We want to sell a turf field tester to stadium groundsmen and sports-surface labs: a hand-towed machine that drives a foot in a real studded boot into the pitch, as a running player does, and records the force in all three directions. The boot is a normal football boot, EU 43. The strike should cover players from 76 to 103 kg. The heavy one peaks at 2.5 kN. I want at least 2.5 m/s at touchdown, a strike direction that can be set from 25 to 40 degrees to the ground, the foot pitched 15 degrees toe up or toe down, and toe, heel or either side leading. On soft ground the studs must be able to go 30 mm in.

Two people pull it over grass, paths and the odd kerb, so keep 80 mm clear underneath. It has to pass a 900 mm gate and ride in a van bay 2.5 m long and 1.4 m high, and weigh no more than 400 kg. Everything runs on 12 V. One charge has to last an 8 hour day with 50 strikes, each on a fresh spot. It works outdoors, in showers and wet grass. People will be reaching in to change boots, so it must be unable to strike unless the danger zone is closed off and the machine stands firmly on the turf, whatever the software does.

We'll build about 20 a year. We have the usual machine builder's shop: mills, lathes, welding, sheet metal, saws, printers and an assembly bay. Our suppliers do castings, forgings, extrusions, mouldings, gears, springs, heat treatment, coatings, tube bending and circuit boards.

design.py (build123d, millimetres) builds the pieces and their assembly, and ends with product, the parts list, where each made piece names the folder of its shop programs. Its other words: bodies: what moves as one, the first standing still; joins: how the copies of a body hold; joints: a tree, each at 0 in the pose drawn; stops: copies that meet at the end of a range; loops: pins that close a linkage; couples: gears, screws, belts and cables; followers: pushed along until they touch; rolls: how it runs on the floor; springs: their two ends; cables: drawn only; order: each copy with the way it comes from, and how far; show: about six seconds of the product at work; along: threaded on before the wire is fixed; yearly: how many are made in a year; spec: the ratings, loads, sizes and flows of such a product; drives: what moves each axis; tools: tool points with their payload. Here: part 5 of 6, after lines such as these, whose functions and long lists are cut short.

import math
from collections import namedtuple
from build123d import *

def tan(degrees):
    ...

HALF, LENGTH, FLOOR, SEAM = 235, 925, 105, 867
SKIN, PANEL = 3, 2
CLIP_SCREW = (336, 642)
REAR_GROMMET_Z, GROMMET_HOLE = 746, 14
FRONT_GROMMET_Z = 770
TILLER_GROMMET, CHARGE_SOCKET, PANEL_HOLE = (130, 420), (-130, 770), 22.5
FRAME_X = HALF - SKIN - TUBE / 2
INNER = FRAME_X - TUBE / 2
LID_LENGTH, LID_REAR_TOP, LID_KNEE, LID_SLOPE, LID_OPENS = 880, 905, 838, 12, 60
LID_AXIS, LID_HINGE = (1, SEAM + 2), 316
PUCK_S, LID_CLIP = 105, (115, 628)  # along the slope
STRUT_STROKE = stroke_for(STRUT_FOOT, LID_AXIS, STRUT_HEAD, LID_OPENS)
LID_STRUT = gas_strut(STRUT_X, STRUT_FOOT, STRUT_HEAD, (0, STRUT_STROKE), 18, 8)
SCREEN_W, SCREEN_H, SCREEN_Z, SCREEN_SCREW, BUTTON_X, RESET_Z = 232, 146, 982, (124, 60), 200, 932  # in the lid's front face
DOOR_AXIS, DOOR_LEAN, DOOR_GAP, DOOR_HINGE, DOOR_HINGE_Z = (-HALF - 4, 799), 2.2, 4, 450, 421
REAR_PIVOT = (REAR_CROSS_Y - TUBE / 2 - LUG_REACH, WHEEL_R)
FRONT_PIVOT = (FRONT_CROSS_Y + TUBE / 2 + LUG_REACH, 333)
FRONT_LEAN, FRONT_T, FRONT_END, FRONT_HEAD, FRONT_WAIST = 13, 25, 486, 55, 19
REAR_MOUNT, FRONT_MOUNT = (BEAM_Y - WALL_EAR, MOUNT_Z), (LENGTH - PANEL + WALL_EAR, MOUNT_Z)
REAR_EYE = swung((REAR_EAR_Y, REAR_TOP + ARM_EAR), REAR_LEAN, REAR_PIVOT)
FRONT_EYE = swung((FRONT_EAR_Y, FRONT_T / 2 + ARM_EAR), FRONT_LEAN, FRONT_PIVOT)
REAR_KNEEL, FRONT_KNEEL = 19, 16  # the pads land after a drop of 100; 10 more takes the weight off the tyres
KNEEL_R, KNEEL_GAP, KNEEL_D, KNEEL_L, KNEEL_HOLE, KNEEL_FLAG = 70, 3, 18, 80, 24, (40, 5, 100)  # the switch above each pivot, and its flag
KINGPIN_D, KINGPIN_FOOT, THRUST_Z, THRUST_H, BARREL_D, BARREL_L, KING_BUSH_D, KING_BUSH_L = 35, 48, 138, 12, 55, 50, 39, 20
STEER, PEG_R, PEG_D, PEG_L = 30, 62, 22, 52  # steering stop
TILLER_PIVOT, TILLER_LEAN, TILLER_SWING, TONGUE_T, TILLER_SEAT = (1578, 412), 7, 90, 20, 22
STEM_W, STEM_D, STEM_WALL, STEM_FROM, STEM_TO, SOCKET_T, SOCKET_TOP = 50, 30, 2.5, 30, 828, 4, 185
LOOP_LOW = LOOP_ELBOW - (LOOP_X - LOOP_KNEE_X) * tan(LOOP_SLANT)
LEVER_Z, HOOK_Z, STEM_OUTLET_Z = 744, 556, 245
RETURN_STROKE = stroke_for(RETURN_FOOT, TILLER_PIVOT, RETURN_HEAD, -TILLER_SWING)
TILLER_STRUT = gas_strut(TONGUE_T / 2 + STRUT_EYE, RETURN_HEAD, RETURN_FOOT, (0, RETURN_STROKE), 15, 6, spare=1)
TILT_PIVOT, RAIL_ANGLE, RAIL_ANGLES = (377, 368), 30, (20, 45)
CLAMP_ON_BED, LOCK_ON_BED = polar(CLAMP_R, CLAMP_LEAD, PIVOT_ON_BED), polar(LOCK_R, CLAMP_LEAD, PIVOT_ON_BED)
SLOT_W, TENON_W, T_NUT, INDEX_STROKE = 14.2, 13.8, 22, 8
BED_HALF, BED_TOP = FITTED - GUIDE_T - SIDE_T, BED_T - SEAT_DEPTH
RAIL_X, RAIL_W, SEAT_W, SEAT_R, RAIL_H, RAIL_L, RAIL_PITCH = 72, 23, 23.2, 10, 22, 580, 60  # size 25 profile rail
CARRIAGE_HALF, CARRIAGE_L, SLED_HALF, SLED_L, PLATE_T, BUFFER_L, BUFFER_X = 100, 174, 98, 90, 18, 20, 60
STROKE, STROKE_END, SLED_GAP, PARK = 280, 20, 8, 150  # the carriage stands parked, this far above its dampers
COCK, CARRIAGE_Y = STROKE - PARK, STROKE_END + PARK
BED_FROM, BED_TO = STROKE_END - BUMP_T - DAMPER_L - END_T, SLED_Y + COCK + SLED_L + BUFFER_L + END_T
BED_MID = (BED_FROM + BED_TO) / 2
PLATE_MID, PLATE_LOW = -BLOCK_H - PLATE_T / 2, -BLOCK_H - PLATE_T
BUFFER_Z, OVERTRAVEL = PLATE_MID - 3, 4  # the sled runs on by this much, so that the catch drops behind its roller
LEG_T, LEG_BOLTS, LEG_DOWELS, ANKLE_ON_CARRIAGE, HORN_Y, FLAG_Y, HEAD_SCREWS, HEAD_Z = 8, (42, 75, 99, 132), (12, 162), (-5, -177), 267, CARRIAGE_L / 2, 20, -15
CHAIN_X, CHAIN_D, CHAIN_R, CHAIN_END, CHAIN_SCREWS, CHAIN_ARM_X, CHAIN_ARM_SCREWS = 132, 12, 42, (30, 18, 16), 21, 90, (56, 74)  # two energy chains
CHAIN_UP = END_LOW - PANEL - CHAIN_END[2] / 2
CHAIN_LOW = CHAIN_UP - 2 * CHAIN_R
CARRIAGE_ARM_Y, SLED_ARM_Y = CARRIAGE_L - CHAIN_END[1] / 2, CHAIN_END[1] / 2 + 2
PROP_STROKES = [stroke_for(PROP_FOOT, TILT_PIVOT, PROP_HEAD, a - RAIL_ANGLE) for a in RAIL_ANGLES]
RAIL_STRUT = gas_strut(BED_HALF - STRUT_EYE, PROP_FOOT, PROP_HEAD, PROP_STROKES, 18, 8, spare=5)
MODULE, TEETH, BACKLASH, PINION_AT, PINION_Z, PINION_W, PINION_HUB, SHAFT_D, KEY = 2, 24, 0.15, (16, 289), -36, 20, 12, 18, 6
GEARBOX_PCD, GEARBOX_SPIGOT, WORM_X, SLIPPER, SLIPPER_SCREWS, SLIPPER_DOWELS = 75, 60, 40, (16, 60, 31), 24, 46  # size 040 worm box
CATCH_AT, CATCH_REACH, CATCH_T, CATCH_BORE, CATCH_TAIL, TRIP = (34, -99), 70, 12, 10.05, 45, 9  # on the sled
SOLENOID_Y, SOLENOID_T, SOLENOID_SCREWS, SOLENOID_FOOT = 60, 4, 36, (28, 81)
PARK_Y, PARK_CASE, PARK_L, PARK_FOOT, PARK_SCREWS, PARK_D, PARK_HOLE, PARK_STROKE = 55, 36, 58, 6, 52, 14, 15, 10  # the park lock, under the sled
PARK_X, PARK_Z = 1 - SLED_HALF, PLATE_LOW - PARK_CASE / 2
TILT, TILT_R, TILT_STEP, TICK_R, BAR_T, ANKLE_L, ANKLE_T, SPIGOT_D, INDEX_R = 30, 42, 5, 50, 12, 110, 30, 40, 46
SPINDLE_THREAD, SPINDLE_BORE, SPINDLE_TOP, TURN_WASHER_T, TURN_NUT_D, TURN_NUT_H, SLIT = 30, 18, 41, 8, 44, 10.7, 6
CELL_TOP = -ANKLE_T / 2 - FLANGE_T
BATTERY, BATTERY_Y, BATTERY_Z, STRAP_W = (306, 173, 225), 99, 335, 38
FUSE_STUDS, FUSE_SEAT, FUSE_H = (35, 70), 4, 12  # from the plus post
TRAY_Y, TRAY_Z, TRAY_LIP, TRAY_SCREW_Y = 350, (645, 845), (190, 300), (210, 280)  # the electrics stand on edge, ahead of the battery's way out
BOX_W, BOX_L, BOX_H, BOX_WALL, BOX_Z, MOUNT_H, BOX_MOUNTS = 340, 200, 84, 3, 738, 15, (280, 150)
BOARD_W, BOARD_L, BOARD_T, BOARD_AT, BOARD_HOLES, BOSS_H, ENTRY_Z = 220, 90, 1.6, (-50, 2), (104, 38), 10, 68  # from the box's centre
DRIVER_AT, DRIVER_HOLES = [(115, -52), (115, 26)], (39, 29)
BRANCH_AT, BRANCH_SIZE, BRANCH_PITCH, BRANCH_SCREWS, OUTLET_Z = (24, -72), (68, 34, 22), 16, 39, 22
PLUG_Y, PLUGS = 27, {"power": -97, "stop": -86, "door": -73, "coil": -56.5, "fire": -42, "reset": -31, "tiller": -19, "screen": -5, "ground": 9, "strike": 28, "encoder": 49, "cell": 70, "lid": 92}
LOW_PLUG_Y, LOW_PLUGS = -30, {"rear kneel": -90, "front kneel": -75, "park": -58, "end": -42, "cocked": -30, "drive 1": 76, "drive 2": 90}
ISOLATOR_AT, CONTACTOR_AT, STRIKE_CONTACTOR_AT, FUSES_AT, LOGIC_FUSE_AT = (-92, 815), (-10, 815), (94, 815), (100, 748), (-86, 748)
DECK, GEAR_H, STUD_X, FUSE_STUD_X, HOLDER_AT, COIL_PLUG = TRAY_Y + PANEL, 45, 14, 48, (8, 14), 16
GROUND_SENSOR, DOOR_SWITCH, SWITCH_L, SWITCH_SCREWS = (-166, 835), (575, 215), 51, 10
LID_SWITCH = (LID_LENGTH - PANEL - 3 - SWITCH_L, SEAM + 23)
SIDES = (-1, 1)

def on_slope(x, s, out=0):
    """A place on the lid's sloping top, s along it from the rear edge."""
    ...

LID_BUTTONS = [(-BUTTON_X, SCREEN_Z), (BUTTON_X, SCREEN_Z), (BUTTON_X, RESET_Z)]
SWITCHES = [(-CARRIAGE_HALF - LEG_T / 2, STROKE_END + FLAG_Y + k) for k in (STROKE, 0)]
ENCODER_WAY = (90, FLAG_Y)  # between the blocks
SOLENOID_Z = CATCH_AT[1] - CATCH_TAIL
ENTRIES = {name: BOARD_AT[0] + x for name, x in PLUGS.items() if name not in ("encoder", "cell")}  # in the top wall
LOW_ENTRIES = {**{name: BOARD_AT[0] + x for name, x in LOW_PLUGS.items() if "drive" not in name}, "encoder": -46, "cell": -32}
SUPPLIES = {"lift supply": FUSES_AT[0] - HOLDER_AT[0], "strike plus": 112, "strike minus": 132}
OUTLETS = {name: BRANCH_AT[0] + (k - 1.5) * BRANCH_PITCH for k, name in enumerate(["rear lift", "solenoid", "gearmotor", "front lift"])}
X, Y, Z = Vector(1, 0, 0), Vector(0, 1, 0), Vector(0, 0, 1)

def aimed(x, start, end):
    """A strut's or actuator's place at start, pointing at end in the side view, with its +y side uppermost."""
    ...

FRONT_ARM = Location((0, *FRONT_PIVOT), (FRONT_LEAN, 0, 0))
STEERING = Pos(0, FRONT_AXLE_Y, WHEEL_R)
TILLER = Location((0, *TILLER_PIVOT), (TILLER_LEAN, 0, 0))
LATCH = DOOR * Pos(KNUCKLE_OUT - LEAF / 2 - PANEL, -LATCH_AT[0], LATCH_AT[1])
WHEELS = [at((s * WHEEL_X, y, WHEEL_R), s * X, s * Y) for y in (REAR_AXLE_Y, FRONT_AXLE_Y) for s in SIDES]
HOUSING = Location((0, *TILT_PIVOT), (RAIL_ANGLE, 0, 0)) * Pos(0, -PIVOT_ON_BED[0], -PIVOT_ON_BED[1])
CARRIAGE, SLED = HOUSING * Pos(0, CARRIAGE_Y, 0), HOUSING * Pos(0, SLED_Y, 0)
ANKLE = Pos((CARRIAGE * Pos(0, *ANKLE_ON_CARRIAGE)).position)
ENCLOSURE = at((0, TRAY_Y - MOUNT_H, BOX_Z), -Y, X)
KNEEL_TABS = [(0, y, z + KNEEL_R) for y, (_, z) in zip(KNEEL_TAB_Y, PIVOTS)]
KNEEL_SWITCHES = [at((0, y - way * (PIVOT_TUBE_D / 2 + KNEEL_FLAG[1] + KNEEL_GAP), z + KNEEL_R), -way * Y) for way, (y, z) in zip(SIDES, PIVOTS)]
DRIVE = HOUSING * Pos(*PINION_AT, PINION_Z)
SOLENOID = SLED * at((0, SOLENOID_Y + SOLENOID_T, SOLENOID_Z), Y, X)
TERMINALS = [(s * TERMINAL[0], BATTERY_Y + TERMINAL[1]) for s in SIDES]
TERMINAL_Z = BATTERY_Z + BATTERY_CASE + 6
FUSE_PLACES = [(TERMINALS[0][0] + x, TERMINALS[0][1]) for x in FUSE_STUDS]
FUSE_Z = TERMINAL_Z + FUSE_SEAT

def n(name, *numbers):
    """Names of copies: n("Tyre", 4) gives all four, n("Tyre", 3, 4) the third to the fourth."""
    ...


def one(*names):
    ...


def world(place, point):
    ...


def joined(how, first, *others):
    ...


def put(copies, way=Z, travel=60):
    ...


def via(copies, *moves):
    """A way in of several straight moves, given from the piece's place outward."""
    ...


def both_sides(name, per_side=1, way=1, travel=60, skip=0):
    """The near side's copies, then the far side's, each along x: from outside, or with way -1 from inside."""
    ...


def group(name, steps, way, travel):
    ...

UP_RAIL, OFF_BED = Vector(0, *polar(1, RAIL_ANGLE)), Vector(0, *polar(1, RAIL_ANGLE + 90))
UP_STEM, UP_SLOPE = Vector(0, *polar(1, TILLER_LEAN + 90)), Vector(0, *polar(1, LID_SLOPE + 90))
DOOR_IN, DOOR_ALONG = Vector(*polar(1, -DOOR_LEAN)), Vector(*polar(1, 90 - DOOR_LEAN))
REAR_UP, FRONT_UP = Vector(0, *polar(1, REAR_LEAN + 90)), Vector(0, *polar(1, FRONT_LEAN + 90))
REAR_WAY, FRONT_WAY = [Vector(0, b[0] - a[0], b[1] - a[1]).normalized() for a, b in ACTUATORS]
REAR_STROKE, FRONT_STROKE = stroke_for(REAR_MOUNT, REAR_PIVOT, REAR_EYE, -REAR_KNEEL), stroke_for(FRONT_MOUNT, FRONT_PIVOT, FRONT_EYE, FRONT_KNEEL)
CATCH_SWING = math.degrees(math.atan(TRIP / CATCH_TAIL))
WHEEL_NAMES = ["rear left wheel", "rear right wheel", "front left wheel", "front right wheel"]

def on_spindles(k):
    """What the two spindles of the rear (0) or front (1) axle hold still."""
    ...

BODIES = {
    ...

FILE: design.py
    "rear arm": one("Rear arm", "Arm cap", "Rear pivot tube", "Rear flag", "Axle-1", "Clevis pin-2", "Linch pin-2") + n("Arm ear", 2) + n("Pivot bush", 2) + on_spindles(0),
    "front arm": one("Front arm", "Front pivot tube", "Front flag", "Barrel", "Stop peg", "Thrust seat", "Clevis pin-4", "Linch pin-4") + n("Arm ear", 3, 4) + n("Pivot bush", 3, 4) + n("Kingpin bush", 2),
    "rear actuator": ["Actuator case-1"], "rear rod": ["Actuator rod-1"], "front actuator": ["Actuator case-2"], "front rod": ["Actuator rod-2"],
    "front axle": one("Axle-2", "Kingpin", "Thrust race", "Kingpin washer", "Kingpin nut", "Steering box", "Box cap", "Box floor", "Tongue", "Strut screw-3") + n("Cleat", 2) + n("Cleat screw", 4) + n("Cleat nut", 4) + n("Tiller bush", 2) + on_spindles(1),
    **{name: [f"Tyre-{k + 1}", f"Rim-{k + 1}", *n("Outer ring", 2 * k + 1, 2 * k + 2)] for k, name in enumerate(WHEEL_NAMES)},
    "tiller": one("Tiller socket", "Stem", "Stem foot", "Stem plug", "Stem grommet", "Lever case", "Snap hook", "Hook nut", "Tiller sleeve", "Tiller bolt", "Tiller nut", "Tiller lug", "Strut screw-4") + n("Loop", 2) + n("Grip", 2), "lever": one("Lever"),
    "housing": one("Bed", "Lower end", "Upper end", "Gearmotor", "Slipper", "Encoder tape", "Tilt index", "Bed handle", "Strut screw-6")
    + n("End screw", 3) + n("Rail screw", 20) + n("Gearbox screw", 4) + n("Guard screw", 4) + n("Chain screw", 4)
    + [c for name in ("Housing side", "Buffer", "Damper", "Tilt bush", "Clamp lever", "Clamp washer", "Clamp nut", "Rail", "Slipper screw", "Slipper dowel", "Stroke switch", "Switch nut",
                      "Spring post", "Strike spring", "Spring guard", "Chain end", "Bed handle screw", "Eye bolt") for c in n(name, 2)],
    "tilt pin": one("Tilt pin"), "park pin": one("Park pin"),
    "pinion": one("Output shaft", "Key", "Pinion", "Set screw"),
    "sled": one("Sled", "Rack shim", "Rack", "Catch post", "Catch pivot", "Catch spring", "Solenoid bracket", "Solenoid", "Park lock", "Chain arm-1", "Chain end-3") + n("Sled screw", 8) + n("Chain screw", 5, 6)
    + [c for name in ("Sled block", "Rack screw", "Rack dowel", "Post screw", "Solenoid foot screw", "Solenoid screw", "Park screw", "Chain arm screw") for c in n(name, 2)],
    "catch": one("Catch"), "plunger": one("Plunger"),
    "carriage": one("Carriage", "Bump plate", "Leg plate", "Far leg plate", "Latch post", "Latch roller", "Catch guard", "Encoder head", "Chain arm-2", "Chain end-4") + n("Leg dowel", 2) + n("Leg diamond pin", 2) + n("Carriage block", 4) + n("Carriage screw", 16) + n("Bump screw", 2)
    + n("Leg screw", 8) + n("Encoder screw", 2) + n("Latch post screw", 2) + n("Spring post", 3, 4) + n("Chain arm screw", 3, 4) + n("Chain screw", 7, 8),
    "ankle": one("Tilt block", "Turn index", "Clamp bar", "Nut bar") + n("Ankle pivot", 2) + n("Ankle clamp", 2),
    "turn pin": one("Turn pin"),
    "foot": one("Turn spindle", "Turn washer", "Turn nut", "Load cell", "Foot core", "Foot", "Boot") + n("Dowel", 2) + n("Cell diamond pin", 2) + n("Cell screw", 8) + n("Foot pin", 2),
}

# All welds are MIG; the sheets are stitched to the tubes. Every screw without a lock nut goes in with medium thread-locker, but for the clamps that are set in use.
JOINS = [
    *[j for k, sill, sheet in ((1, "Near sill", "Near side sheet"), (2, "Far sill", "Far side sheet")) for j in [
        *joined("weld", f"Rear post-{k}", sill, f"Top rail-{k}", f"Diagonal-{k}", "Cross tube-1"),
        *joined("weld", f"Front post-{k}", sill, f"Top rail-{k}", f"Diagonal-{k}", *n("Cross tube", 2, 5)),
        *joined("weld", sheet, sill, f"Top rail-{k}", f"Rear post-{k}", f"Front post-{k}", f"Panel ring-{k}"),
        *joined("weld", f"Rear post-{k}", *n("Post sleeve", 4 * k - 3, 4 * k)), *joined("weld", f"Diagonal-{k}", *n("Guide sleeve", 2 * k - 1, 2 * k)),
        *joined("crimp", sheet, *n("Rear nut", 4 * k - 3, 4 * k)), *joined("crimp", f"Front post-{k}", *n("Front nut", 4 * k - 3, 4 * k)),
        *joined("crimp", f"Panel ring-{k}", *n("Upper nut", 5 * k - 4, 5 * k)), *joined("crimp", f"Top rail-{k}", *n("Tray nut", 2 * k - 1, 2 * k)),
        *joined("glue", sill, *n("Ground pad", 2 * k - 1, 2 * k)), *joined("weld", "Battery tray", f"Rear post-{k}", f"Diagonal-{k}")]],
    *joined("crimp", "Near side sheet", *n("Door hinge nut", 4)), *joined("crimp", "Far side sheet", *n("Lower nut", 6)), *joined("crimp", "Electrics tray", *n("Switchgear nut", 10)),
    *joined("crimp", "Stem", "Hook nut"),
    *joined("weld", "Near sill", "Sensor tab", *n("Post sleeve", 9, 10)), *joined("weld", "Top rail-2", "Switch tab"),
    *joined("weld", "Cross tube-1", *n("Pivot lug", 2), "Kneel tab-1"), *joined("weld", "Cross tube-2", *n("Pivot lug", 3, 4), "Kneel tab-2"),
    *joined("weld", "Actuator beam", *n("Wall ear", 2)), *joined("weld", "Cross tube-3", *n("Wall ear", 3, 4)),
    *joined("weld", "Top rail-1", "Strut lug-1"), *joined("weld", "Cross tube-5", "Strut lug-2"), *joined("weld", "Near side sheet", "Striker plate"),
    *joined("weld", "Lid top", "Near lid side", "Far lid side", "Lid leaf"), *joined("weld", "Near lid side", "Lid eye"), *joined("weld", "Door", "Door leaf"),
    *joined("weld", "Rear pivot tube", "Rear flag"), *joined("weld", "Front pivot tube", "Front flag"),
    *joined("weld", "Rear arm", "Arm cap", "Rear pivot tube", "Axle-1", *n("Arm ear", 2)),
    *joined("weld", "Front arm", "Front pivot tube", "Barrel", "Stop peg", *n("Arm ear", 3, 4)),
    *joined("weld", "Steering box", "Axle-2", "Kingpin", "Box cap"), *joined("weld", "Box floor", "Steering box", "Kingpin", "Axle-2", "Box cap"), *joined("weld", "Box cap", "Tongue"),
    *joined("weld", "Stem", "Stem foot", "Tiller socket", "Tiller lug", *n("Loop", 2)),
    *joined("weld", "Bed", *n("Housing side", 2), "Lower end"), *joined("weld", "Lower end", *n("Housing side", 2)),
    *joined("press", "Rear pivot tube", *n("Pivot bush", 2)), *joined("press", "Front pivot tube", *n("Pivot bush", 3, 4)),
    *joined("press", "Barrel", *n("Kingpin bush", 2)), *joined("press", "Tongue", *n("Tiller bush", 2)), *joined("press", "Stem", "Stem plug"),
    *[j for k in (1, 2, 3, 4) for j in joined("press", f"Rim-{k}", *n("Outer ring", 2 * k - 1, 2 * k))],
    *[j for k in (1, 2) for j in [*joined("press", f"Housing side-{k}", f"Tilt bush-{k}"), *joined("glue", f"Loop-{k}", f"Grip-{k}"), *joined("glue", f"Top rail-{k}", f"Lid bumper-{k}"), *joined("snap", f"Pivot pin-{k}", f"Circlip-{k}")]],
    *[j for k in (1, 2, 3, 4) for j in joined("snap", f"Clevis pin-{k}", f"Linch pin-{k}")],  # the linch pin lies loose in its hole, and its sprung ring shuts over the clevis pin
    *joined("press", "Bed", *n("Slipper dowel", 2)), *joined("press", "Sled", *n("Rack dowel", 2)),
    *joined("press", "Carriage", *n("Leg dowel", 2), *n("Leg diamond pin", 2)), *joined("press", "Load cell", *n("Dowel", 2), *n("Cell diamond pin", 2)),
    *joined("press", "Foot core", *n("Foot pin", 2)), *joined("glue", "Foot core", "Foot"), *joined("glue", "Bed", "Encoder tape"),
    *joined("tie", "Battery strap", "Battery", "Battery tray"),  # it is buckled
]


def joint(name, kind, on, moves, place, axis, span=None, **more):
    return {"name": name, "type": kind, "on": on, "moves": moves, "at": tuple(place), "axis": tuple(axis), **({"range": span} if span else {}), **more}


def lift(end, pivot, mount, eye, way, stroke):
    return [joint(f"{end} swing", "hinge", "frame", f"{end} arm", (0, *pivot), X, [-REAR_KNEEL, 0] if end == "rear" else [0, FRONT_KNEEL]),
            joint(f"{end} mount", "hinge", "frame", f"{end} actuator", (0, *mount), X, [-15, 15]),
            joint(f"{end} lift", "slide", f"{end} actuator", f"{end} rod", (0, *eye), way, [stroke, 0])]


def strut_joints(name, on, strut, swing, strokes):
    way = Vector(0, strut.tip[0] - strut.base[0], strut.tip[1] - strut.base[1]).normalized()
    return [joint(f"{name} foot", "hinge", on, f"{name} tube", (strut.x, *strut.base), X, swing),
            joint(name, "slide", f"{name} tube", f"{name} rod", (strut.x, *strut.tip), way, sorted(strokes))]


JOINTS = [
    *lift("rear", REAR_PIVOT, REAR_MOUNT, REAR_EYE, REAR_WAY, REAR_STROKE), *lift("front", FRONT_PIVOT, FRONT_MOUNT, FRONT_EYE, FRONT_WAY, FRONT_STROKE),
    joint("steering", "hinge", "front arm", "front axle", world(STEERING, (0, 0, THRUST_Z + THRUST_H)), Z, [-STEER, STEER]),
    # Let go, the tiller rises: its strut gives 27 N m against 18 of weight when it is level, and holds it on the horn with 9.
    joint("tiller", "hinge", "front axle", "tiller", (0, *TILLER_PIVOT), -X, [0, TILLER_SWING], holds_by="hand"),
    *strut_joints("tiller strut", "tiller", TILLER_STRUT, [0, 11.7], (0, RETURN_STROKE)),
    joint("lever", "hinge", "tiller", "lever", world(TILLER, (-STEM_W / 2 - 8, 0, LEVER_Z)), UP_STEM.cross(X), [-10, 10], holds_by=one("Lever case", "Lever")),
    *[joint(name, "hinge", "rear arm" if k < 2 else "front axle", name, WHEELS[k].position, X) for k, name in enumerate(WHEEL_NAMES)],
    # The index pin sets the rails in steps of 5 degrees, and two clamp levers take up its play.
    # The gas strut balances the parked housing to within 15 N m, so 30 N on the bed's handle move it.
    joint("rail tilt", "hinge", "frame", "housing", (0, *TILT_PIVOT), X, [a - RAIL_ANGLE for a in RAIL_ANGLES], after={"tilt pin": INDEX_STROKE}, holds_by=one("Angle guide", "Housing side")),
    *strut_joints("rail strut", "frame", RAIL_STRUT, [-4.2, 6.7], PROP_STROKES),
    joint("tilt pin", "slide", "housing", "tilt pin", world(HOUSING, (-BED_HALF, *LOCK_ON_BED)), X, [0, INDEX_STROKE], holds_by=one("Tilt index", "Tilt pin")),
    # Without current the park pin locks the carriage to the sled, at any height, and brake and worm hold the sled. It stays behind with the sled, out of a shot's way.
    joint("park pin", "slide", "sled", "park pin", world(SLED, (PARK_X, PARK_Y, PARK_Z)), X, [0, PARK_STROKE]),
    joint("strike", "slide", "housing", "carriage", world(CARRIAGE, (0, CARRIAGE_L / 2, -RAIL_H)), -UP_RAIL, [-COCK - SLED_GAP, PARK], after={"park pin": PARK_STROKE, "trip": TRIP, "cock": -COCK}, holds_by=one("Catch", "Latch roller")),
    joint("cock", "slide", "housing", "sled", world(SLED, (0, SLED_L / 2, -RAIL_H)), -UP_RAIL, [-COCK, PARK + OVERTRAVEL], after={"park pin": PARK_STROKE, "trip": TRIP, "strike": PARK}),
    joint("pinion", "hinge", "housing", "pinion", DRIVE.position, OFF_BED),
    joint("trip", "slide", "sled", "plunger", SOLENOID.position, -UP_RAIL, [0, TRIP]),
    joint("catch", "hinge", "sled", "catch", world(SLED, (0, *CATCH_AT)), -X, [0, CATCH_SWING + 0.5]),
    joint("foot tilt", "hinge", "carriage", "ankle", ANKLE.position, X, [-TILT, TILT], holds_by=one("Leg plate", "Tilt block")),
    joint("turn pin", "slide", "ankle", "turn pin", world(ANKLE, (-INDEX_R, 0, 0)), Z, [0, INDEX_STROKE], holds_by=one("Turn index", "Turn pin")),
    # To turn the foot, a 10 mm key slackens the front ankle bolt from the door; the rear one keeps the tilt.
    joint("foot turn", "hinge", "ankle", "foot", ANKLE.position, Z, [-180, 180], after={"turn pin": INDEX_STROKE}, holds_by=one("Tilt block", "Turn spindle")),
    # The lid takes 50 N at its handles; the strut holds it above 15 degrees, and below that lets it down slowly.
    joint("lid", "hinge", "frame", "lid", (0, *LID_AXIS), X, [0, LID_OPENS], holds_by=one("Strut tube", "Strut rod")),
    *strut_joints("strut", "frame", LID_STRUT, [0, 79.7], (0, STRUT_STROKE)),
    joint("door", "hinge", "frame", "door", (*DOOR_AXIS, DOOR_HINGE_Z), -Z, [-0.4, 100], after={"latch": 12}),
    joint("latch", "slide", "door", "latch bolt", world(LATCH, (16, -40, 0)), DOOR_ALONG, [0, 12], holds_by=one("Latch case", "Latch bolt")),
]


def side_frame(k, s, sill, sheet):
    """One side of the frame is welded flat on the bench."""
    return group(sheet.lower(), [
        put(f"Rear post-{k}"), put(sill, -s * X), put(f"Top rail-{k}", -s * X), put(f"Diagonal-{k}", -s * X), put(f"Front post-{k}", Y),
        put(n("Post sleeve", 4 * k - 3, 4 * k) + (n("Post sleeve", 9, 10) if s < 0 else []) + n("Guide sleeve", 2 * k - 1, 2 * k), s * X, 45),
        put(sheet, s * X, 40), put(f"Panel ring-{k}", -s * X),
    ], s * X, 60)


def wheel_on(k):
    out = SIDES[(k + 1) % 2] * X
    bearing = lambda i: [f"Inner ring-{i}", f"Outer ring-{i}"]
    return [*group(f"wheel {k}", [put([f"Tyre-{k}", f"Rim-{k}"]), put(bearing(2 * k - 1), -out, 30), put(f"Hub spacer-{k}", out, 110), put(bearing(2 * k), out, 30)], out, 220),
            put(f"Axle collar-{k}", out, 45), put(f"Wheel nut-{k}", out, 35)]


def with_chain_end(holder, k):
    """A spring guard or chain arm, with the k-th chain end screwed under it."""
    return [put(holder), put(f"Chain end-{k}", -OFF_BED, 10), put(n("Chain screw", 2 * k - 1, 2 * k), OFF_BED, 15)]


FOOT_STEPS = [
    put("Load cell"), put(one("Dowel-1", "Cell diamond pin-1"), Z, 25), put(one("Dowel-2", "Cell diamond pin-2"), -Z, 25), put("Turn spindle", Z, 30), put(n("Cell screw", 4), Z, 40), put("Foot core", -Z, 30), put(n("Cell screw", 5, 8), -Z, 30),
    put("Foot", -Z, 80), put(n("Foot pin", 2), -X, 75), {"put": ["Boot-1"], "in_place": "tied"}, put("Tilt block", Z, 65), put("Turn washer", Z, 30), put("Turn nut", Z, 25), put(one("Turn index", "Turn pin"), Z, 45),
]
STRIKE_STEPS = [
    put("Bed"), *both_sides("Housing side"), put("Lower end", -OFF_BED, 90), *both_sides("Tilt bush", way=-1, travel=15), *both_sides("Spring post", way=-1, travel=15), put(n("Damper", 2), UP_RAIL, 15),
    put("Bed handle", OFF_BED, 10), put(n("Bed handle screw", 2), -OFF_BED, 25), put(n("Eye bolt", 2), OFF_BED, 20), put(n("Slipper dowel", 2), -OFF_BED, 15),
    put(one("Gearmotor", "Output shaft"), OFF_BED), put(n("Gearbox screw", 4), -OFF_BED, 30), put("Key", X, 10), put("Pinion", -OFF_BED, 40), put("Set screw", UP_RAIL, 15),
    put("Slipper", -OFF_BED), put(n("Slipper screw", 2), -OFF_BED), put(n("Rail", 2), -OFF_BED), put(n("Rail screw", 20), -OFF_BED, 40),
    put(n("Stroke switch", 2), OFF_BED, 25), put(n("Switch nut", 2), OFF_BED, 45), put("Encoder tape", -OFF_BED),
    put(n("Carriage block", 2), UP_RAIL, 450), put(n("Carriage block", 3, 4), UP_RAIL, 360), put(n("Sled block", 2), UP_RAIL, 270),
    *group("sled", [put("Sled"), put("Rack shim", OFF_BED), put("Rack", OFF_BED), put(n("Rack screw", 2), -OFF_BED, 45), put(n("Rack dowel", 2), -OFF_BED, 45), put("Catch post", -OFF_BED), put(n("Post screw", 2), -OFF_BED, 70)], -OFF_BED, 70),
    put(n("Sled screw", 8), -OFF_BED, 35),
    *group("carriage", [put("Carriage"), *both_sides("Leg dowel", travel=15), *both_sides("Leg diamond pin", travel=15), put("Leg plate", -X), put("Far leg plate", X), *both_sides("Leg screw", 4, travel=30), put("Encoder head", X, 20), put(n("Encoder screw", 2), X, 25), *both_sides("Spring post", travel=15, skip=2),
                        put("Bump plate", -UP_RAIL, 15), put(n("Bump screw", 2), -UP_RAIL, 25)], -OFF_BED, 90),
    put(n("Carriage screw", 16), -OFF_BED, 35), put("Catch spring", -OFF_BED, 35), put("Catch", -X, 20), put("Catch pivot", -X, 30),
    *group("latch post", [put("Latch post"), put("Latch roller", -X, 35)], -OFF_BED, 60), put("Catch guard", -OFF_BED), put(n("Latch post screw", 2), -OFF_BED, 75),
    # The park lock is tightened with the carriage latched and the pin in the middle of its hole.
    via(one("Park lock", "Park pin"), X * PARK_STROKE, -OFF_BED * 80), put(n("Park screw", 2), -OFF_BED, 25),
    *group("trip", [put("Solenoid bracket"), put(one("Solenoid", "Plunger"), UP_RAIL, 30), put(n("Solenoid screw", 2), -UP_RAIL, 15)], -OFF_BED, 110), put(n("Solenoid foot screw", 2), -OFF_BED, 25),
    *group("upper end", [put("Upper end"), put(n("Buffer", 2), -UP_RAIL, 15)], UP_RAIL, 60), put(n("End screw", 3), OFF_BED, 30),
    put(n("Strike spring", 2), -OFF_BED),
    *[step for k in (1, 2) for step in group(f"guard {k}", with_chain_end(f"Spring guard-{k}", k), -OFF_BED, 60)], put(n("Guard screw", 4), -OFF_BED, 15),
    *[step for k in (1, 2) for step in group(f"chain arm {k}", with_chain_end(f"Chain arm-{k}", k + 2), -OFF_BED, 60)], put(n("Chain arm screw", 4), -OFF_BED, 25),
    *group("foot", FOOT_STEPS, -Z, 130), put("Clamp bar", -X, 10), put("Nut bar", X, 10), *both_sides("Ankle pivot", travel=40), put(n("Ankle clamp", 2), -X, 245),
    *both_sides("Angle guide", travel=20), *both_sides("Tilt pivot", way=-1, travel=25), put(one("Tilt index", "Tilt pin"), X, 25),
]
ELECTRICS_STEPS = [
    put("Electrics tray"), put(n("Switchgear nut", 10), Y, 15), *group("control box", [
        put("Enclosure"), put(n("Rubber mount", 4), Y, 15), put("Controller board", -Y, 90), put(n("Board screw", 6), -Y, 20), put(n("Motor driver", 2), -Y, 20), put(n("Driver screw", 4), -Y, 20),
        put("Branch fuses", -Y, 90), put(n("Branch screw", 2), -Y, 20), put("Enclosure cover", -Y, 20), put(n("Cover screw", 4), -Y, 20)], -Y, 130),
    put(n("Mount screw", 4), Y, 15), put(one("Isolator", "Contactor", "Strike contactor", "Fuse block", "Logic fuse"), Y, 30), put(n("Switchgear screw", 10), Y, 20),
]
LID_STEPS = [
    put("Lid top"), put("Near lid side", -X), put("Far lid side", X), put("Lid eye", -Z, 10), put(one("Lid hinge", "Lid leaf"), -Z), put("Strut bracket", X, 20), put(n("Bracket screw", 3), -X, 15),
    put("Antenna", UP_SLOPE, 20), put("Antenna nut", -UP_SLOPE, 20), put(n("Lid clip screw", 2), UP_SLOPE, 15), put(n("Lid clip", 2), -UP_SLOPE, 15), put(n("Lid clip nut", 2), -UP_SLOPE, 15),
    put("Screen", Y, 45), put(n("Screen screw", 4), -Y, 15), put(one("Stop button", "Fire button", "Reset button"), Y, 50), put(n("Button nut", 3), -Y, 45),
    put(n("Lid handle", 2), Y, 10), put(n("Lid handle screw", 4), -Y, 15),
]
ORDER = [
    put(n("Cross tube", 5)), put("Battery tray"), *side_frame(1, -1, "Near sill", "Near side sheet"), *side_frame(2, 1, "Far sill", "Far side sheet"),
    put(n("Pivot lug", 2) + ["Kneel tab-1"], -Y), put(n("Pivot lug", 3, 4) + n("Wall ear", 3, 4) + ["Kneel tab-2"], Y), put(one("Strut lug", "Switch tab")), put("Strut lug-2", -Y, 30), put("Sensor tab", X, 30), put("Striker plate", -X), put("Vent screw", -X, 10),
    put(n("Rear nut", 8), -Y, 15), put(n("Front nut", 8), Y, 15), put(n("Upper nut", 5) + n("Door hinge nut", 4), -X, 15), put(n("Upper nut", 6, 10) + n("Lower nut", 6), X, 15), put(n("Tray nut", 4), Z, 20),
    *group("actuator beam", [put("Actuator beam"), put(n("Wall ear", 2), -Y)], -Y, 80), put("Hinge beam", -Y, 80),
    *both_sides("Beam bolt", 4, travel=70), put(n("Beam shim", 8), Y, 45), *[via(n("Beam nut", 4 * k + 1, 4 * k + 4), -s * X * 30, Y * 100, Z * 260) for k, s in enumerate(SIDES)], put(n("Ground pad", 4), -Z, 15), put(n("Lid bumper", 2), Z, 10),
    put("Ground sensor", Z, 20), put("Sensor nut-1", -Z, 15), put("Sensor nut-2", Z, 50),
    *[step for k, way in zip((1, 2), SIDES) for step in (put(f"Kneel switch-{k}", way * Y, 90), put(f"Sensor nut-{2 * k + 1}", -Y, 45), put(f"Sensor nut-{2 * k + 2}", Y, 45))],
    *group("sensors", [put("Sensor bracket"), put("Door switch", -X, 15), put(n("Door switch screw", 2), X, 15)], X, 60), put(n("Sill bolt", 2), -X, 65), put(n("Sill nut", 2), X, 20),
    # The strike unit comes down on its eye bolts with both guides on it, and is bolted from outside; shims and T-nuts go in through the upper windows.
    *group("strike unit", STRIKE_STEPS, Z, 780), *both_sides("Guide bolt", 2),
    *[via([f"Guide shim-{2 * k + j}"], Z * up, -Y * back, s * X * 80) for k, s in enumerate(SIDES) for j, up, back in ((1, 200, 30), (2, 110, 190))],
    *[via([f"Clamp nut-{k}"], s * X * 12, -Y * 90, s * X * 60) for k, s in zip((1, 2), SIDES)], *both_sides("Clamp washer", way=-1, travel=10), *both_sides("Clamp lever", way=-1, travel=40),
    via(one("Rail strut tube", "Rail strut rod"), -X * 40, -Y * 20, -Z * 560), put(n("Strut screw", 5, 6), -X, 25),
    *group("electrics", ELECTRICS_STEPS, Z, 240), put(n("Tray screw", 4), Z, 20), put("Lid switch"), put(n("Lid switch screw", 2), -Y, 15),
    # The battery is changed the same way, through the open lid and with the rails at 30 degrees or more: only its own strap and leads come off.
    via(["Battery-1"], Z * 95, Y * 43, Z * 480 + Y * 10), {"put": ["Battery strap-1"], "in_place": "tied"},
    put("Post holder", Z, 20), put(one("Minus bolt", "Plus bolt", "Main fuse", "Charge fuse"), Z, 35), put(n("Fuse nut", 2), Z, 20),
    put(one("Strut tube", "Strut rod"), -X, 30), put("Strut screw-1", -X, 30), *group("lid", LID_STEPS, Z, 120), put(n("Lid hinge screw", 4), -Y, 15), via(["Strut screw-2"], X * 80, -Z * 200, Y * 145, -Z * 200, Y * 150),
    put("Rear panel", -Y, 90), put(n("Rear screw", 8), -Y, 15), put("Grommet-1", -Y, 10),
    *group("front pan", [put("Front pan"), put("Charge socket", Y, 40), put("Socket nut", -Y, 40), put(one("Grommet-2", "Tiller grommet"), Y, 10)], Y, 100), put(n("Front screw", 8), Y, 15),
    *[step for k, s in zip((1, 2), SIDES) for step in group(f"panel {k}", [put(f"Upper panel-{k}"), put(f"Side clip screw-{k}", s * X, 15), put(f"Side clip-{k}", -s * X, 15), put(f"Side clip nut-{k}", -s * X, 15)], s * X, 30)],
    *both_sides("Upper screw", 5, travel=15), put("Lower panel", X, 20), put(n("Lower screw", 6), X, 15),
    *group("door", [put("Door"), put(one("Door hinge", "Door leaf"), DOOR_IN, 20), put(one("Latch case", "Latch bolt"), -DOOR_IN, 30), put(n("Latch nut", 4), DOOR_IN, 10)], -X, 40),
    put(n("Door hinge screw", 4), -X, 15), put("Striker", -X, 12),
    *group("rear arm", [put("Rear arm"), put("Rear pivot tube", X, 190), put("Rear flag", Y, 20), put("Axle-1", X, 420), put("Arm cap", -Y), put(n("Arm ear", 2), REAR_UP), *both_sides("Pivot bush", travel=30)], -Y, 60),
    *group("front arm", [put("Front arm"), put("Front pivot tube", -Y), put("Front flag", -Y, 20), put("Barrel"), put("Stop peg", -Z), put(n("Arm ear", 3, 4), FRONT_UP), *both_sides("Pivot bush", travel=30, skip=2),
                         put("Kingpin bush-1", -Z, 25), put("Kingpin bush-2", Z, 25)], Y, 60),
    put(n("Pivot pin", 2), -X, 210), put(n("Circlip", 2), X, 10),
    *group("front axle", [put("Steering box"), put("Kingpin", Z, 120), put("Box floor", -Z, 20), put("Axle-2", -Z), put("Box cap", Y), put("Tongue", Y), *both_sides("Tiller bush", travel=15), put("Tiller sleeve", X, 55),
                          *both_sides("Cleat", travel=15), *both_sides("Cleat screw", 2, travel=50), *both_sides("Cleat nut", 2, way=-1, travel=20), put(one("Thrust race", "Thrust seat"), Z, 100)], -Z, 110),
    put("Kingpin washer", Z, 35), put("Kingpin nut", Z, 30),
    put(["Actuator case-1", "Actuator rod-1"], REAR_WAY.cross(X), 60), put(["Actuator case-2", "Actuator rod-2"], X.cross(FRONT_WAY), 60),
    put("Clevis pin-1", X), put(n("Clevis pin", 2, 4), -X), put(n("Linch pin", 4), Z, 30),
    *[step for k in (1, 2, 3, 4) for step in wheel_on(k)],
    *group("tiller", [put("Stem"), put("Stem foot", -UP_STEM, 25), put("Tiller socket", -UP_STEM, 170), put("Tiller lug", UP_STEM.cross(X), 20), *both_sides("Loop", travel=30), {"put": n("Grip", 2), "in_place": "wound"}, put("Stem plug", UP_STEM, 10), put("Stem grommet", UP_STEM.cross(X), 10),
                      put(one("Lever case", "Lever"), -X, 26), put("Hook nut", X.cross(UP_STEM), 20), put("Snap hook", X.cross(UP_STEM), 15)], UP_STEM, 80),
    put("Tiller bolt", -X, 85), put("Tiller nut", X, 25), put(one("Tiller strut tube", "Tiller strut rod"), Y, 70), put(n("Strut screw", 3, 4), X, 25),
]


# Cables

def cable(d, finish, *runs):
    """Each run is a body, the place that its corners are measured in, and the corners, which are rounded to 3.5 diameters.
    A run without a body is a free loop between two bodies."""
    corners = [(body, Vector(world(place, point))) for body, place, *points in runs for point in points]
    ways = [(b - a).normalized() for (_, a), (_, b) in zip(corners, corners[1:])]
    through = []
    for (body, corner), before, after in zip(corners, ways[:1] + ways, ways + ways[-1:]):
        run = 3.5 * d * tan(before.get_angle(after) / 2)
        ends = [(corner - before * run, before), (corner + after * run, after)] if run > 0.05 else [(corner, after)]
        through += [[body, tuple(point), tuple(way)] for point, way in ends if body]
    return {"d": d, "finish": finish, "through": through}


def fixed(*points):
    return "frame", Pos(), *points


PLUG_TOP, DRIVER_TOP, DRIVER_EDGE = BOSS_H + BOARD_T, BOSS_H + 3, DRIVER_AT[0][0] - DRIVER_HOLES[0]  # in the box
PLUG_ROW, LOW_ROW = BOARD_AT[1] + PLUG_Y, BOARD_AT[1] + LOW_PLUG_Y
ENTRY_Y, OUTLET_Y, LUG_Y, OVER_TRAY, ON_RAIL = TRAY_Y - MOUNT_H - ENTRY_Z, TRAY_Y - MOUNT_H - OUTLET_Z, DECK + 52, TRAY_Z[1] + 8, SEAM + 6
CLIP_X, CLIP_Y, POST_Y, FUSE_LUG = HALF - SKIN - 8.5, CLIP_SCREW[0] + 18, TERMINALS[0][1], FUSE_Z + FUSE_H + 4
CHAIN_L, ON_BED = 350, BED_TOP + 9
MOTOR_LEAD, MOTOR_LOOP = (PINION_AT[0] + WORM_X + 40, 130, 55), (147, 252, 540)  # on the housing, where the lead enters the gear motor; in the frame, the far corner of its loop
SLOPE = on_slope(0, 0, -PANEL - 8.5)
RED, SHEATH, SIGNAL = "red plastic", "black rubber", "grey plastic"


def boxed(*points):
    """Corners inside the control box, as places in the frame."""
    return [world(ENCLOSURE, point) for point in points]


def from_board(name, z, *points, aside=0):
    """From a plug of the board's upper row out through the box's top, as high as z."""
    x = ENTRIES[name] + aside
    return fixed(*boxed((x, PLUG_ROW, PLUG_TOP), (x, PLUG_ROW, ENTRY_Z)), (x, ENTRY_Y, z), *points)


def below_board(name, z, *points):
    """From a plug of the board out through the box's bottom, as low as z."""
    x, plug = LOW_ENTRIES[name], BOARD_AT[0] + {**PLUGS, **LOW_PLUGS}[name]
    inside = [(x, LOW_ROW, PLUG_TOP), (x, LOW_ROW, ENTRY_Z)] if name in LOW_PLUGS else [(plug, PLUG_ROW, PLUG_TOP), (plug, PLUG_ROW, ENTRY_Z), (x, LOW_ROW, ENTRY_Z)]
    return fixed(*boxed(*inside), (x, ENTRY_Y, z), *points)


def from_driver(name, k, z, *points):
    """From the supply terminals of a driver out through the box's top, as high as z."""
    x, y = SUPPLIES[name], DRIVER_AT[k][1] + 30
    return fixed(*boxed((x, y, DRIVER_TOP), (x, y, ENTRY_Z)), (x, ENTRY_Y, z), *points)


def to_branch(name, k, below):
    """Inside the box, from a driver's channel to its fuse."""
    x, y, fuse, high = OUTLETS[name], DRIVER_AT[k][1] - below, BRANCH_AT[1] + 11, ENTRY_Z + 2
    return fixed(*boxed((DRIVER_EDGE, y, DRIVER_TOP), (DRIVER_EDGE, y, high), (x, fuse, high), (x, fuse, BOSS_H + BRANCH_SIZE[2])))

def from_branch(name, z, *points):
    """From a branch fuse out through the box's bottom, as low as z."""
    x = OUTLETS[name]
    return fixed(*boxed((x, BRANCH_AT[1] - BRANCH_SIZE[1] / 2, OUTLET_Z)), (x, OUTLET_Y, z), *points)


def to_coil(name, y, contactor):
    """Over the tray and down to a contactor's plug."""
    (x, z), plug, high = contactor, DECK + GEAR_H + 6, OVER_TRAY + 5
    return from_board(name, high, (ENTRIES[name], y, high), (x, plug, high), (x, plug, z + COIL_PLUG + 8))


def into_actuator(end, mount, eye):
    return f"{end} actuator", aimed(0, mount, eye), (0, 72, -8), (0, 72, 6)


def into_lid(name, k, lane, clip_x, x, z, back):
    """Out to a top rail and back along it, clear of the battery's way; round in a loop by the hinge, and through a clip under the lid to the front face."""
    y, high = 300 + 6 * k, 890 + 6 * k
    return [from_board(name, high, (ENTRIES[name], y, high), (0.9 * lane, y, high), (lane, 235, ON_RAIL), (lane, 62, ON_RAIL)), (None, Pos(), (lane, 15, ON_RAIL)), (None, SLOPE, (clip_x, 15, 0)),
            ("lid", SLOPE, (clip_x, 55, 0), (clip_x, LID_CLIP[1] + 40, 0)), ("lid", Pos(), (x, LID_LENGTH - back - 50, z), (x, LID_LENGTH - back, z))]


def up_side(s, start, stud_x, stud_z):
    """From the battery through a side clip, and round the tray's corner to a stud."""
    x = s * CLIP_X
    return fixed(start, (x, POST_Y, FUSE_LUG), (x, CLIP_Y, FUSE_LUG), (x, CLIP_Y, 690), (x, LUG_Y, stud_z), (stud_x + 4 * s, LUG_Y, stud_z))


def from_socket(k, x, z):
    """Back between the near angle guide and the panel, and down to a terminal of the battery."""
    (start, high), side, y, over = CHARGE_SOCKET, -205 - 6 * k, POST_Y - 36 - 8 * k, 620 + 10 * k
    return fixed((start - 3 + 6 * k, LENGTH - 34, high), (start - 3 + 6 * k, 850, high), (side, 800, high - 6 * k), (side, y, high - 6 * k), (side, y, over), (x, y, over), (x, y, z), (x, POST_Y - 7, z))


def down_near_corner(name, k, *points):
    """Over the tray, out to the near side, forward under the top rail, and down beside the front post."""
    x, down, y, high, front = -204 - 6 * k, -164 - 6 * k, 337 - 6 * k, OVER_TRAY + 14 + 5 * k, 846 + 10 * k
    return from_board(name, high, (ENTRIES[name], y, high), (down, y, high), (down, y + 96, high), (down, y + 96, 814), (x, y + 96, 814), (x, 790, 814), (5 - INNER, front, 780), (5 - INNER, front, 480), *points)


def onto_bed(x, lane):
    """The free loop from under the box to a tie on the bed above the housing's pivot; then down behind the lower end, and up the rails under a spring's guard."""
    return [(None, HOUSING, (x, 185, ON_BED)), ("housing", HOUSING, (x, 122, ON_BED), (x, 70, ON_BED), (lane, 10, ON_BED), (lane, BED_FROM - 14, ON_BED), (lane, BED_FROM - 14, CHAIN_UP))]


def to_stroke_switch(name, z, *points):
    """In a free loop onto the housing, above its pivot, and down to the switch at the last of the points."""
    y = points[0][1]
    return [below_board(name, z, (-60, ENTRY_Y, z)), (None, Pos(), (-22, ENTRY_Y, z)), (None, HOUSING, (-22, y, 75)), ("housing", HOUSING, (-60, y, 75), *[(*p, 75) for p in points], (*points[-1], 46.5))]


def through_chain(x, body, place, y):
    """From the fixed end of an energy chain round its bow to the moving end, at y on its body."""
    start = world(HOUSING.inverse() * place, (0, y, 0))[1]
    tip = (CHAIN_L - math.pi * CHAIN_R + CHAIN_END[1] + BED_MID + start) / 2 + CHAIN_R
    return [("housing", HOUSING, *[(x, BED_MID + s * CHAIN_END[1] / 2, CHAIN_UP) for s in SIDES]), (None, HOUSING, (x, tip, CHAIN_UP), (x, tip, CHAIN_LOW)),
            (body, place, *[(x, y - s * CHAIN_END[1] / 2, CHAIN_LOW) for s in SIDES])]


SLED_CHAIN, CARRIAGE_CHAIN = ("sled", SLED, SLED_ARM_Y), ("carriage", CARRIAGE, CARRIAGE_ARM_Y)
SOLENOID_LANE, PARK_LANE, ENCODER_LANE, CELL_LANE = 2.4 - CHAIN_X, -3.6 - CHAIN_X, CHAIN_X + 3, CHAIN_X - 2.5
ISOLATED, FUSED, MINUS_BUS, HOLDER_TOP = ISOLATOR_AT[0] + STUD_X, FUSES_AT[0] - FUSE_STUD_X, FUSES_AT[0] + FUSE_STUD_X, FUSES_AT[1] + HOLDER_AT[1] + 8
UPPER_ROW, LOWER_ROW, UNDER_BOX = ISOLATOR_AT[1], FUSES_AT[1], BOX_Z - BOX_L / 2

# Supply: a 12 V 95 Ah battery. A holder on its plus post carries two fuses on insulated studs: 30 A and 2 x 4 mm2 to the charging socket,
# 100 A and 16 mm2 to the isolator. So it is charged with the isolator off and the lid shut. From the isolator:
#   12 V logic rail, 3 A, through a 5 A fuse beside the isolator and a 3 A fuse on the controller board: screen (1.3 A), both contactors' coils (0.7 A), park pin (0.7 A for a shot), sensors, and the board's 5 V and 3.3 V;
#   12 V drive rail, 100 A, through the contactor to the fuse block: 50 A and 2 x 6 mm2 to each motor driver, to driver 2 by way of the strike contactor.
# Driver 1 (2 x 32 A): rear and front actuator, 20 A each, through 25 A fuses on 2 x 2.5 mm2, with their potentiometers and end switches in the same lead (9 across). Their screws lock themselves.
# Driver 2 (2 x 32 A): gear motor, 30 A, through a 40 A fuse on 2 x 4 mm2, with its encoder and the driver's brake output in the same lead (10 across); solenoid, 16 A for 2 s at most, through a slow 15 A fuse on 2 x 1.5 mm2.
# The signal cores pass by the fuses to the drivers.
# The stop button, the door switch and the lid switch lie in series with the contactor's coil: each cuts both drivers.
# The contactor holds itself by its auxiliary contact, so only the reset button brings it back.
# From there both kneel switches lie in series with the strike contactor's coil, and its auxiliary contact feeds the park pin's. Each switch shuts only on its flag, in the last fifth of the arm's swing: that end's pads are then within 12 of the turf.
# So gear motor, solenoid and park pin have no current unless both ends have knelt and door and lid are shut; without current the brake is on and the pin is in, whatever strikes the catch.
# The board reads each link of this chain, both mirror contacts and both ends of the pin's stroke. It draws the pin only for a shot and until the carriage is latched again, and doesn't rise before the pin is in.
# After a stop or with a flat battery the springs stay locked; with the brake released by hand, a 10 mm socket on the worm's hexagon lets them down, 3 mm a turn.
# The cycle: kneel, cock, draw the pin, fire, fetch the carriage, pin it, park it, rise. The cabinet kneels and travels only with the boot above the pads; a foot that is to be tilted toe down is first drawn higher.
# The ground sensor only tells the board that there is turf under the sills. The wheels have no brake: it is left kneeling.
# Inputs of the board, one cable each: fire and reset button, tiller lever, ground sensor, kneel switches, cocked and end switch, park lock, encoder head (5 V), load cell (3.3 V, shielded).
# Serial lines run from the board to both drivers, and as RS-232 to the screen; the antenna's lead goes to the screen. There is no fan.
# No lead but the battery's own crosses the shaft above it. Cable ties hold the fixed runs to the tubes and each loop at both ends; they are left off
CABLES = [
    cable(9, RED, up_side(-1, (FUSE_PLACES[0][0] - 9, POST_Y, FUSE_LUG), ISOLATOR_AT[0] - STUD_X, UPPER_ROW)),
    cable(9, SHEATH, up_side(1, (TERMINALS[1][0] + 7, POST_Y, TERMINAL_Z + 3), MINUS_BUS, LOWER_ROW)),
    cable(5, RED, from_socket(0, FUSE_PLACES[1][0], FUSE_LUG)),
    cable(5, SHEATH, from_socket(1, TERMINALS[1][0], TERMINAL_Z + 3)),
    cable(9, RED, fixed((ISOLATED + 4, LUG_Y, UPPER_ROW), (CONTACTOR_AT[0] - STUD_X - 4, LUG_Y, UPPER_ROW))),
    cable(9, RED, fixed((CONTACTOR_AT[0] + STUD_X, LUG_Y, UPPER_ROW - 4), (CONTACTOR_AT[0] + STUD_X, LUG_Y, LOWER_ROW), (FUSED - 4, LUG_Y, LOWER_ROW))),
    cable(3, RED, fixed((ISOLATED, LUG_Y, UPPER_ROW - 4), (ISOLATED, LUG_Y, LOWER_ROW), (ISOLATED, DECK + 18, LOWER_ROW))),
    cable(3, RED, from_board("power", OVER_TRAY, (ENTRIES["power"] + 2, DECK + 33, OVER_TRAY), (ENTRIES["power"] + 2, DECK + 33, LOWER_ROW),
                             (LOGIC_FUSE_AT[0] - 8, DECK + 33, LOWER_ROW), (LOGIC_FUSE_AT[0] - 8, DECK + 18, LOWER_ROW), aside=2)),
    cable(3, SHEATH, from_board("power", OVER_TRAY, (ENTRIES["power"] - 2, DECK + 33, OVER_TRAY), (ENTRIES["power"] - 2, DECK + 33, 712), (MINUS_BUS, LUG_Y, 712), (MINUS_BUS, LUG_Y, LOWER_ROW - 4), aside=-2)),
    cable(5, SIGNAL, to_coil("coil", 345, CONTACTOR_AT)),
    cable(5, SIGNAL, to_coil("strike", 295, STRIKE_CONTACTOR_AT)),
    cable(11, SHEATH, from_driver("lift supply", 0, 880, (SUPPLIES["lift supply"], LUG_Y + 28, 880), (SUPPLIES["lift supply"], LUG_Y + 28, HOLDER_TOP))),
    cable(5.5, RED, fixed((FUSES_AT[0] + HOLDER_AT[0], LUG_Y, HOLDER_TOP), (STRIKE_CONTACTOR_AT[0] + STUD_X, LUG_Y, UPPER_ROW - 4))),
    cable(5.5, RED, from_driver("strike plus", 1, 868, (STRIKE_CONTACTOR_AT[0] - STUD_X, LUG_Y, 868), (STRIKE_CONTACTOR_AT[0] - STUD_X, LUG_Y, UPPER_ROW + 4))),
    cable(5.5, SHEATH, from_driver("strike minus", 1, 860, (MINUS_BUS, LUG_Y, 860), (MINUS_BUS, LUG_Y, LOWER_ROW + 4))),
    *[cable(3, SIGNAL, fixed(*boxed((BOARD_AT[0] + LOW_PLUGS[name], LOW_ROW, PLUG_TOP), (BOARD_AT[0] + LOW_PLUGS[name], LOW_ROW, 43), (DRIVER_EDGE, y + 14, 43), (DRIVER_EDGE, y + 14, DRIVER_TOP))))
      for name, (_, y) in zip(("drive 1", "drive 2"), DRIVER_AT)],
    *[cable(7, SHEATH, to_branch(*channel)) for channel in (("rear lift", 0, 12), ("front lift", 0, -4), ("solenoid", 1, 0), ("gearmotor", 1, 12))],

    # As an arm swings, its actuator's lead slides in the grommet, and the free bend behind the wall takes that up.
    cable(9, SHEATH, from_branch("rear lift", UNDER_BOX - 38, (-172, OUTLET_Y, UNDER_BOX - 38), (-172, 215, UNDER_BOX - 38), (-172, 36, REAR_GROMMET_Z + 8), (0, 36, REAR_GROMMET_Z), (0, -6, REAR_GROMMET_Z)),
          into_actuator("rear", REAR_MOUNT, REAR_EYE)),
    cable(9, SHEATH, from_branch("front lift", UNDER_BOX - 32, (FRAME_X - 6, 292, UNDER_BOX - 32), (FRAME_X - 6, 310, 700), (FRAME_X, 790, 790), (140, 850, 780), (0, 850, FRONT_GROMMET_Z), (0, LENGTH + 6, FRONT_GROMMET_Z)),
          into_actuator("front", FRONT_MOUNT, FRONT_EYE)),
    # The gear motor's lead hangs free from the box to the motor, in a wide loop toward the battery that follows the rails' tilt.
    cable(10, SHEATH, from_branch("gearmotor", UNDER_BOX - 28, (90, MOTOR_LOOP[1], 560)), (None, Pos(), MOTOR_LOOP),
          ("housing", HOUSING, (MOTOR_LOOP[0], *MOTOR_LEAD[1:]), MOTOR_LEAD)),
    cable(4, SIGNAL, *to_stroke_switch("cocked", 604, (-80, 116), SWITCHES[0])),
    cable(4, SIGNAL, *to_stroke_switch("end", 596, SWITCHES[1])),

    # Under each spring's guard an energy chain, long enough for the whole stroke, leads to sled or carriage. It is drawn as a hose round its leads
    cable(CHAIN_D, "black plastic", *through_chain(-CHAIN_X, *SLED_CHAIN)),
    cable(CHAIN_D, "black plastic", *through_chain(CHAIN_X, *CARRIAGE_CHAIN)),
    cable(7, SHEATH, from_branch("solenoid", UNDER_BOX - 50, (SOLENOID_LANE, OUTLET_Y, UNDER_BOX - 50), (SOLENOID_LANE, OUTLET_Y + 26, UNDER_BOX - 56)), *onto_bed(SOLENOID_LANE, SOLENOID_LANE), *through_chain(SOLENOID_LANE, *SLED_CHAIN),
          ("sled", SLED, (SOLENOID_LANE, -26, CHAIN_LOW), (-66, -26, CHAIN_LOW), (-66, SOLENOID_Y + 55, SOLENOID_Z), (-25, SOLENOID_Y + 55, SOLENOID_Z))),
    cable(4.5, SIGNAL, below_board("park", UNDER_BOX - 38, (-148, 275, UNDER_BOX - 52), (-148, 325, UNDER_BOX - 60)), *onto_bed(-148, PARK_LANE), *through_chain(PARK_LANE, *SLED_CHAIN),
          ("sled", SLED, (PARK_LANE, -16, CHAIN_LOW), (-RAIL_X - 8, -16, CHAIN_LOW), (-RAIL_X - 8, PARK_Y, -135), (-RAIL_X - 8, PARK_Y, PLATE_LOW - PARK_CASE - 8))),
    cable(4, SIGNAL, below_board("encoder", UNDER_BOX - 26, (163, ENTRY_Y - 10, UNDER_BOX - 26), (163, 285, 585), (163, 320, 576)), *onto_bed(163, ENCODER_LANE), *through_chain(ENCODER_LANE, *CARRIAGE_CHAIN),
          ("carriage", CARRIAGE, (ENCODER_LANE, 122, CHAIN_LOW), (ENCODER_WAY[0], 122, CHAIN_LOW), (*ENCODER_WAY, -110), (*ENCODER_WAY, HEAD_Z), (CARRIAGE_HALF + LEG_T, FLAG_Y, HEAD_Z))),
    # The load cell's lead lies loose under the carriage in one turn, 430 long, and comes down the spindle's bore: turning the foot only twists it.
    cable(5, SIGNAL, below_board("cell", UNDER_BOX - 20, (156, ENTRY_Y - 4, UNDER_BOX - 20), (156, 285, 585), (156, 320, 576)), *onto_bed(156, CELL_LANE), *through_chain(CELL_LANE, *CARRIAGE_CHAIN),
          ("carriage", CARRIAGE, (CELL_LANE, 136, CHAIN_LOW), (60, 136, CHAIN_LOW), (60, 120, -75), (60, 20, -75), (-80, 20, -80), (-80, 88, -85), (0, 88, -90)), (None, CARRIAGE, (0, 42, -95)),
          ("foot", ANKLE, (0, 0, SPINDLE_TOP + 3), (0, 0, CELL_TOP + 14))),

    cable(4, SIGNAL, below_board("rear kneel", UNDER_BOX - 16, (-186, ENTRY_Y, UNDER_BOX - 16), (-186, 200, 570), (-186, 200, BATTERY_Z - 10), (-186, 90, BATTERY_Z - 10), (0, 90, KNEEL_TABS[0][2]), world(KNEEL_SWITCHES[0], (0, 0, KNEEL_L)))),
    cable(4, SIGNAL, below_board("front kneel", UNDER_BOX - 24, (-198, ENTRY_Y, UNDER_BOX - 24), (-198, 300, 797), (-198, 790, 797), (5 - INNER, 836, 770), (5 - INNER, 836, KNEEL_TABS[1][2]), (0, 836, KNEEL_TABS[1][2]),
                                 world(KNEEL_SWITCHES[1], (0, 0, KNEEL_L)))),
    cable(4, SIGNAL, down_near_corner("ground", 0, (5 - INNER, 846, 240), (*GROUND_SENSOR, 200), (*GROUND_SENSOR, FLOOR + 53))),
    cable(4, SIGNAL, down_near_corner("door", 1, (5 - INNER, 856, 210), (-210, 800, 169), (-210, 650, 169), (-205, 625, DOOR_SWITCH[1]), (-205, DOOR_SWITCH[0] + 16, DOOR_SWITCH[1]))),
    cable(4, SIGNAL, from_board("lid", ON_RAIL, (ENTRIES["lid"], 460, ON_RAIL), (FRAME_X - 8, 460, ON_RAIL), (FRAME_X - 8, 740, ON_RAIL), (175, 790, LID_SWITCH[1]), (175, 850, LID_SWITCH[1]), (FRAME_X - 16, 850, LID_SWITCH[1]))),
    cable(4, SHEATH, down_near_corner("tiller", 2, (-180, 890, TILLER_GROMMET[1]), (TILLER_GROMMET[0], 895, TILLER_GROMMET[1]), (TILLER_GROMMET[0], LENGTH + 10, TILLER_GROMMET[1])),
          (None, Pos(), (TILLER_GROMMET[0], LENGTH + 70, TILLER_GROMMET[1]), (8, LENGTH + 70, 380)),
          ("front arm", FRONT_ARM, *[(x, y, FRONT_T / 2 + 4) for x, y in ((8, 80), (8, 230), (38, 290), (38, 370))]), (None, Pos(), (75, 1375, 495), (85, 1460, 495)),
          ("front axle", Pos(), (60, 1470, 425), (60, 1520, 405), (60, 1560, 400)), (None, Pos(), (60, 1630, 400)),
          ("tiller", TILLER, (42, 36, 80), (36, 20, 140), (36, 22, STEM_OUTLET_Z - 30), (0, 40, STEM_OUTLET_Z), (0, 0, STEM_OUTLET_Z), (0, 0, LOOP_LOW + 40), (14, 0, LEVER_Z - 50), (14, 0, LEVER_Z), (-3, 0, LEVER_Z))),

    cable(4, SHEATH, *into_lid("stop", 0, -203, 15 - LID_CLIP[0], *LID_BUTTONS[0], 42)),
    cable(6, SHEATH, *into_lid("screen", 2, -197, 21 - LID_CLIP[0], -60, SCREEN_Z, 38)),
    cable(4, SHEATH, *into_lid("fire", 1, 202, LID_CLIP[0] - 14, *LID_BUTTONS[1], 42)),
    cable(4, SHEATH, *into_lid("reset", 0, 197, LID_CLIP[0] - 18.5, *LID_BUTTONS[2], 42)),
    cable(3, SHEATH, ("lid", SLOPE, (0, PUCK_S, 10.5), (0, PUCK_S, -16), (LID_CLIP[0] - 22.5, 260, 0), (LID_CLIP[0] - 22.5, LID_CLIP[1] + 40, 0)), ("lid", Pos(), (60, LID_LENGTH - 88, SCREEN_Z), (60, LID_LENGTH - 38, SCREEN_Z))),
]

product = {
    "name": "FLEX turf tester",
    "yearly": 20,
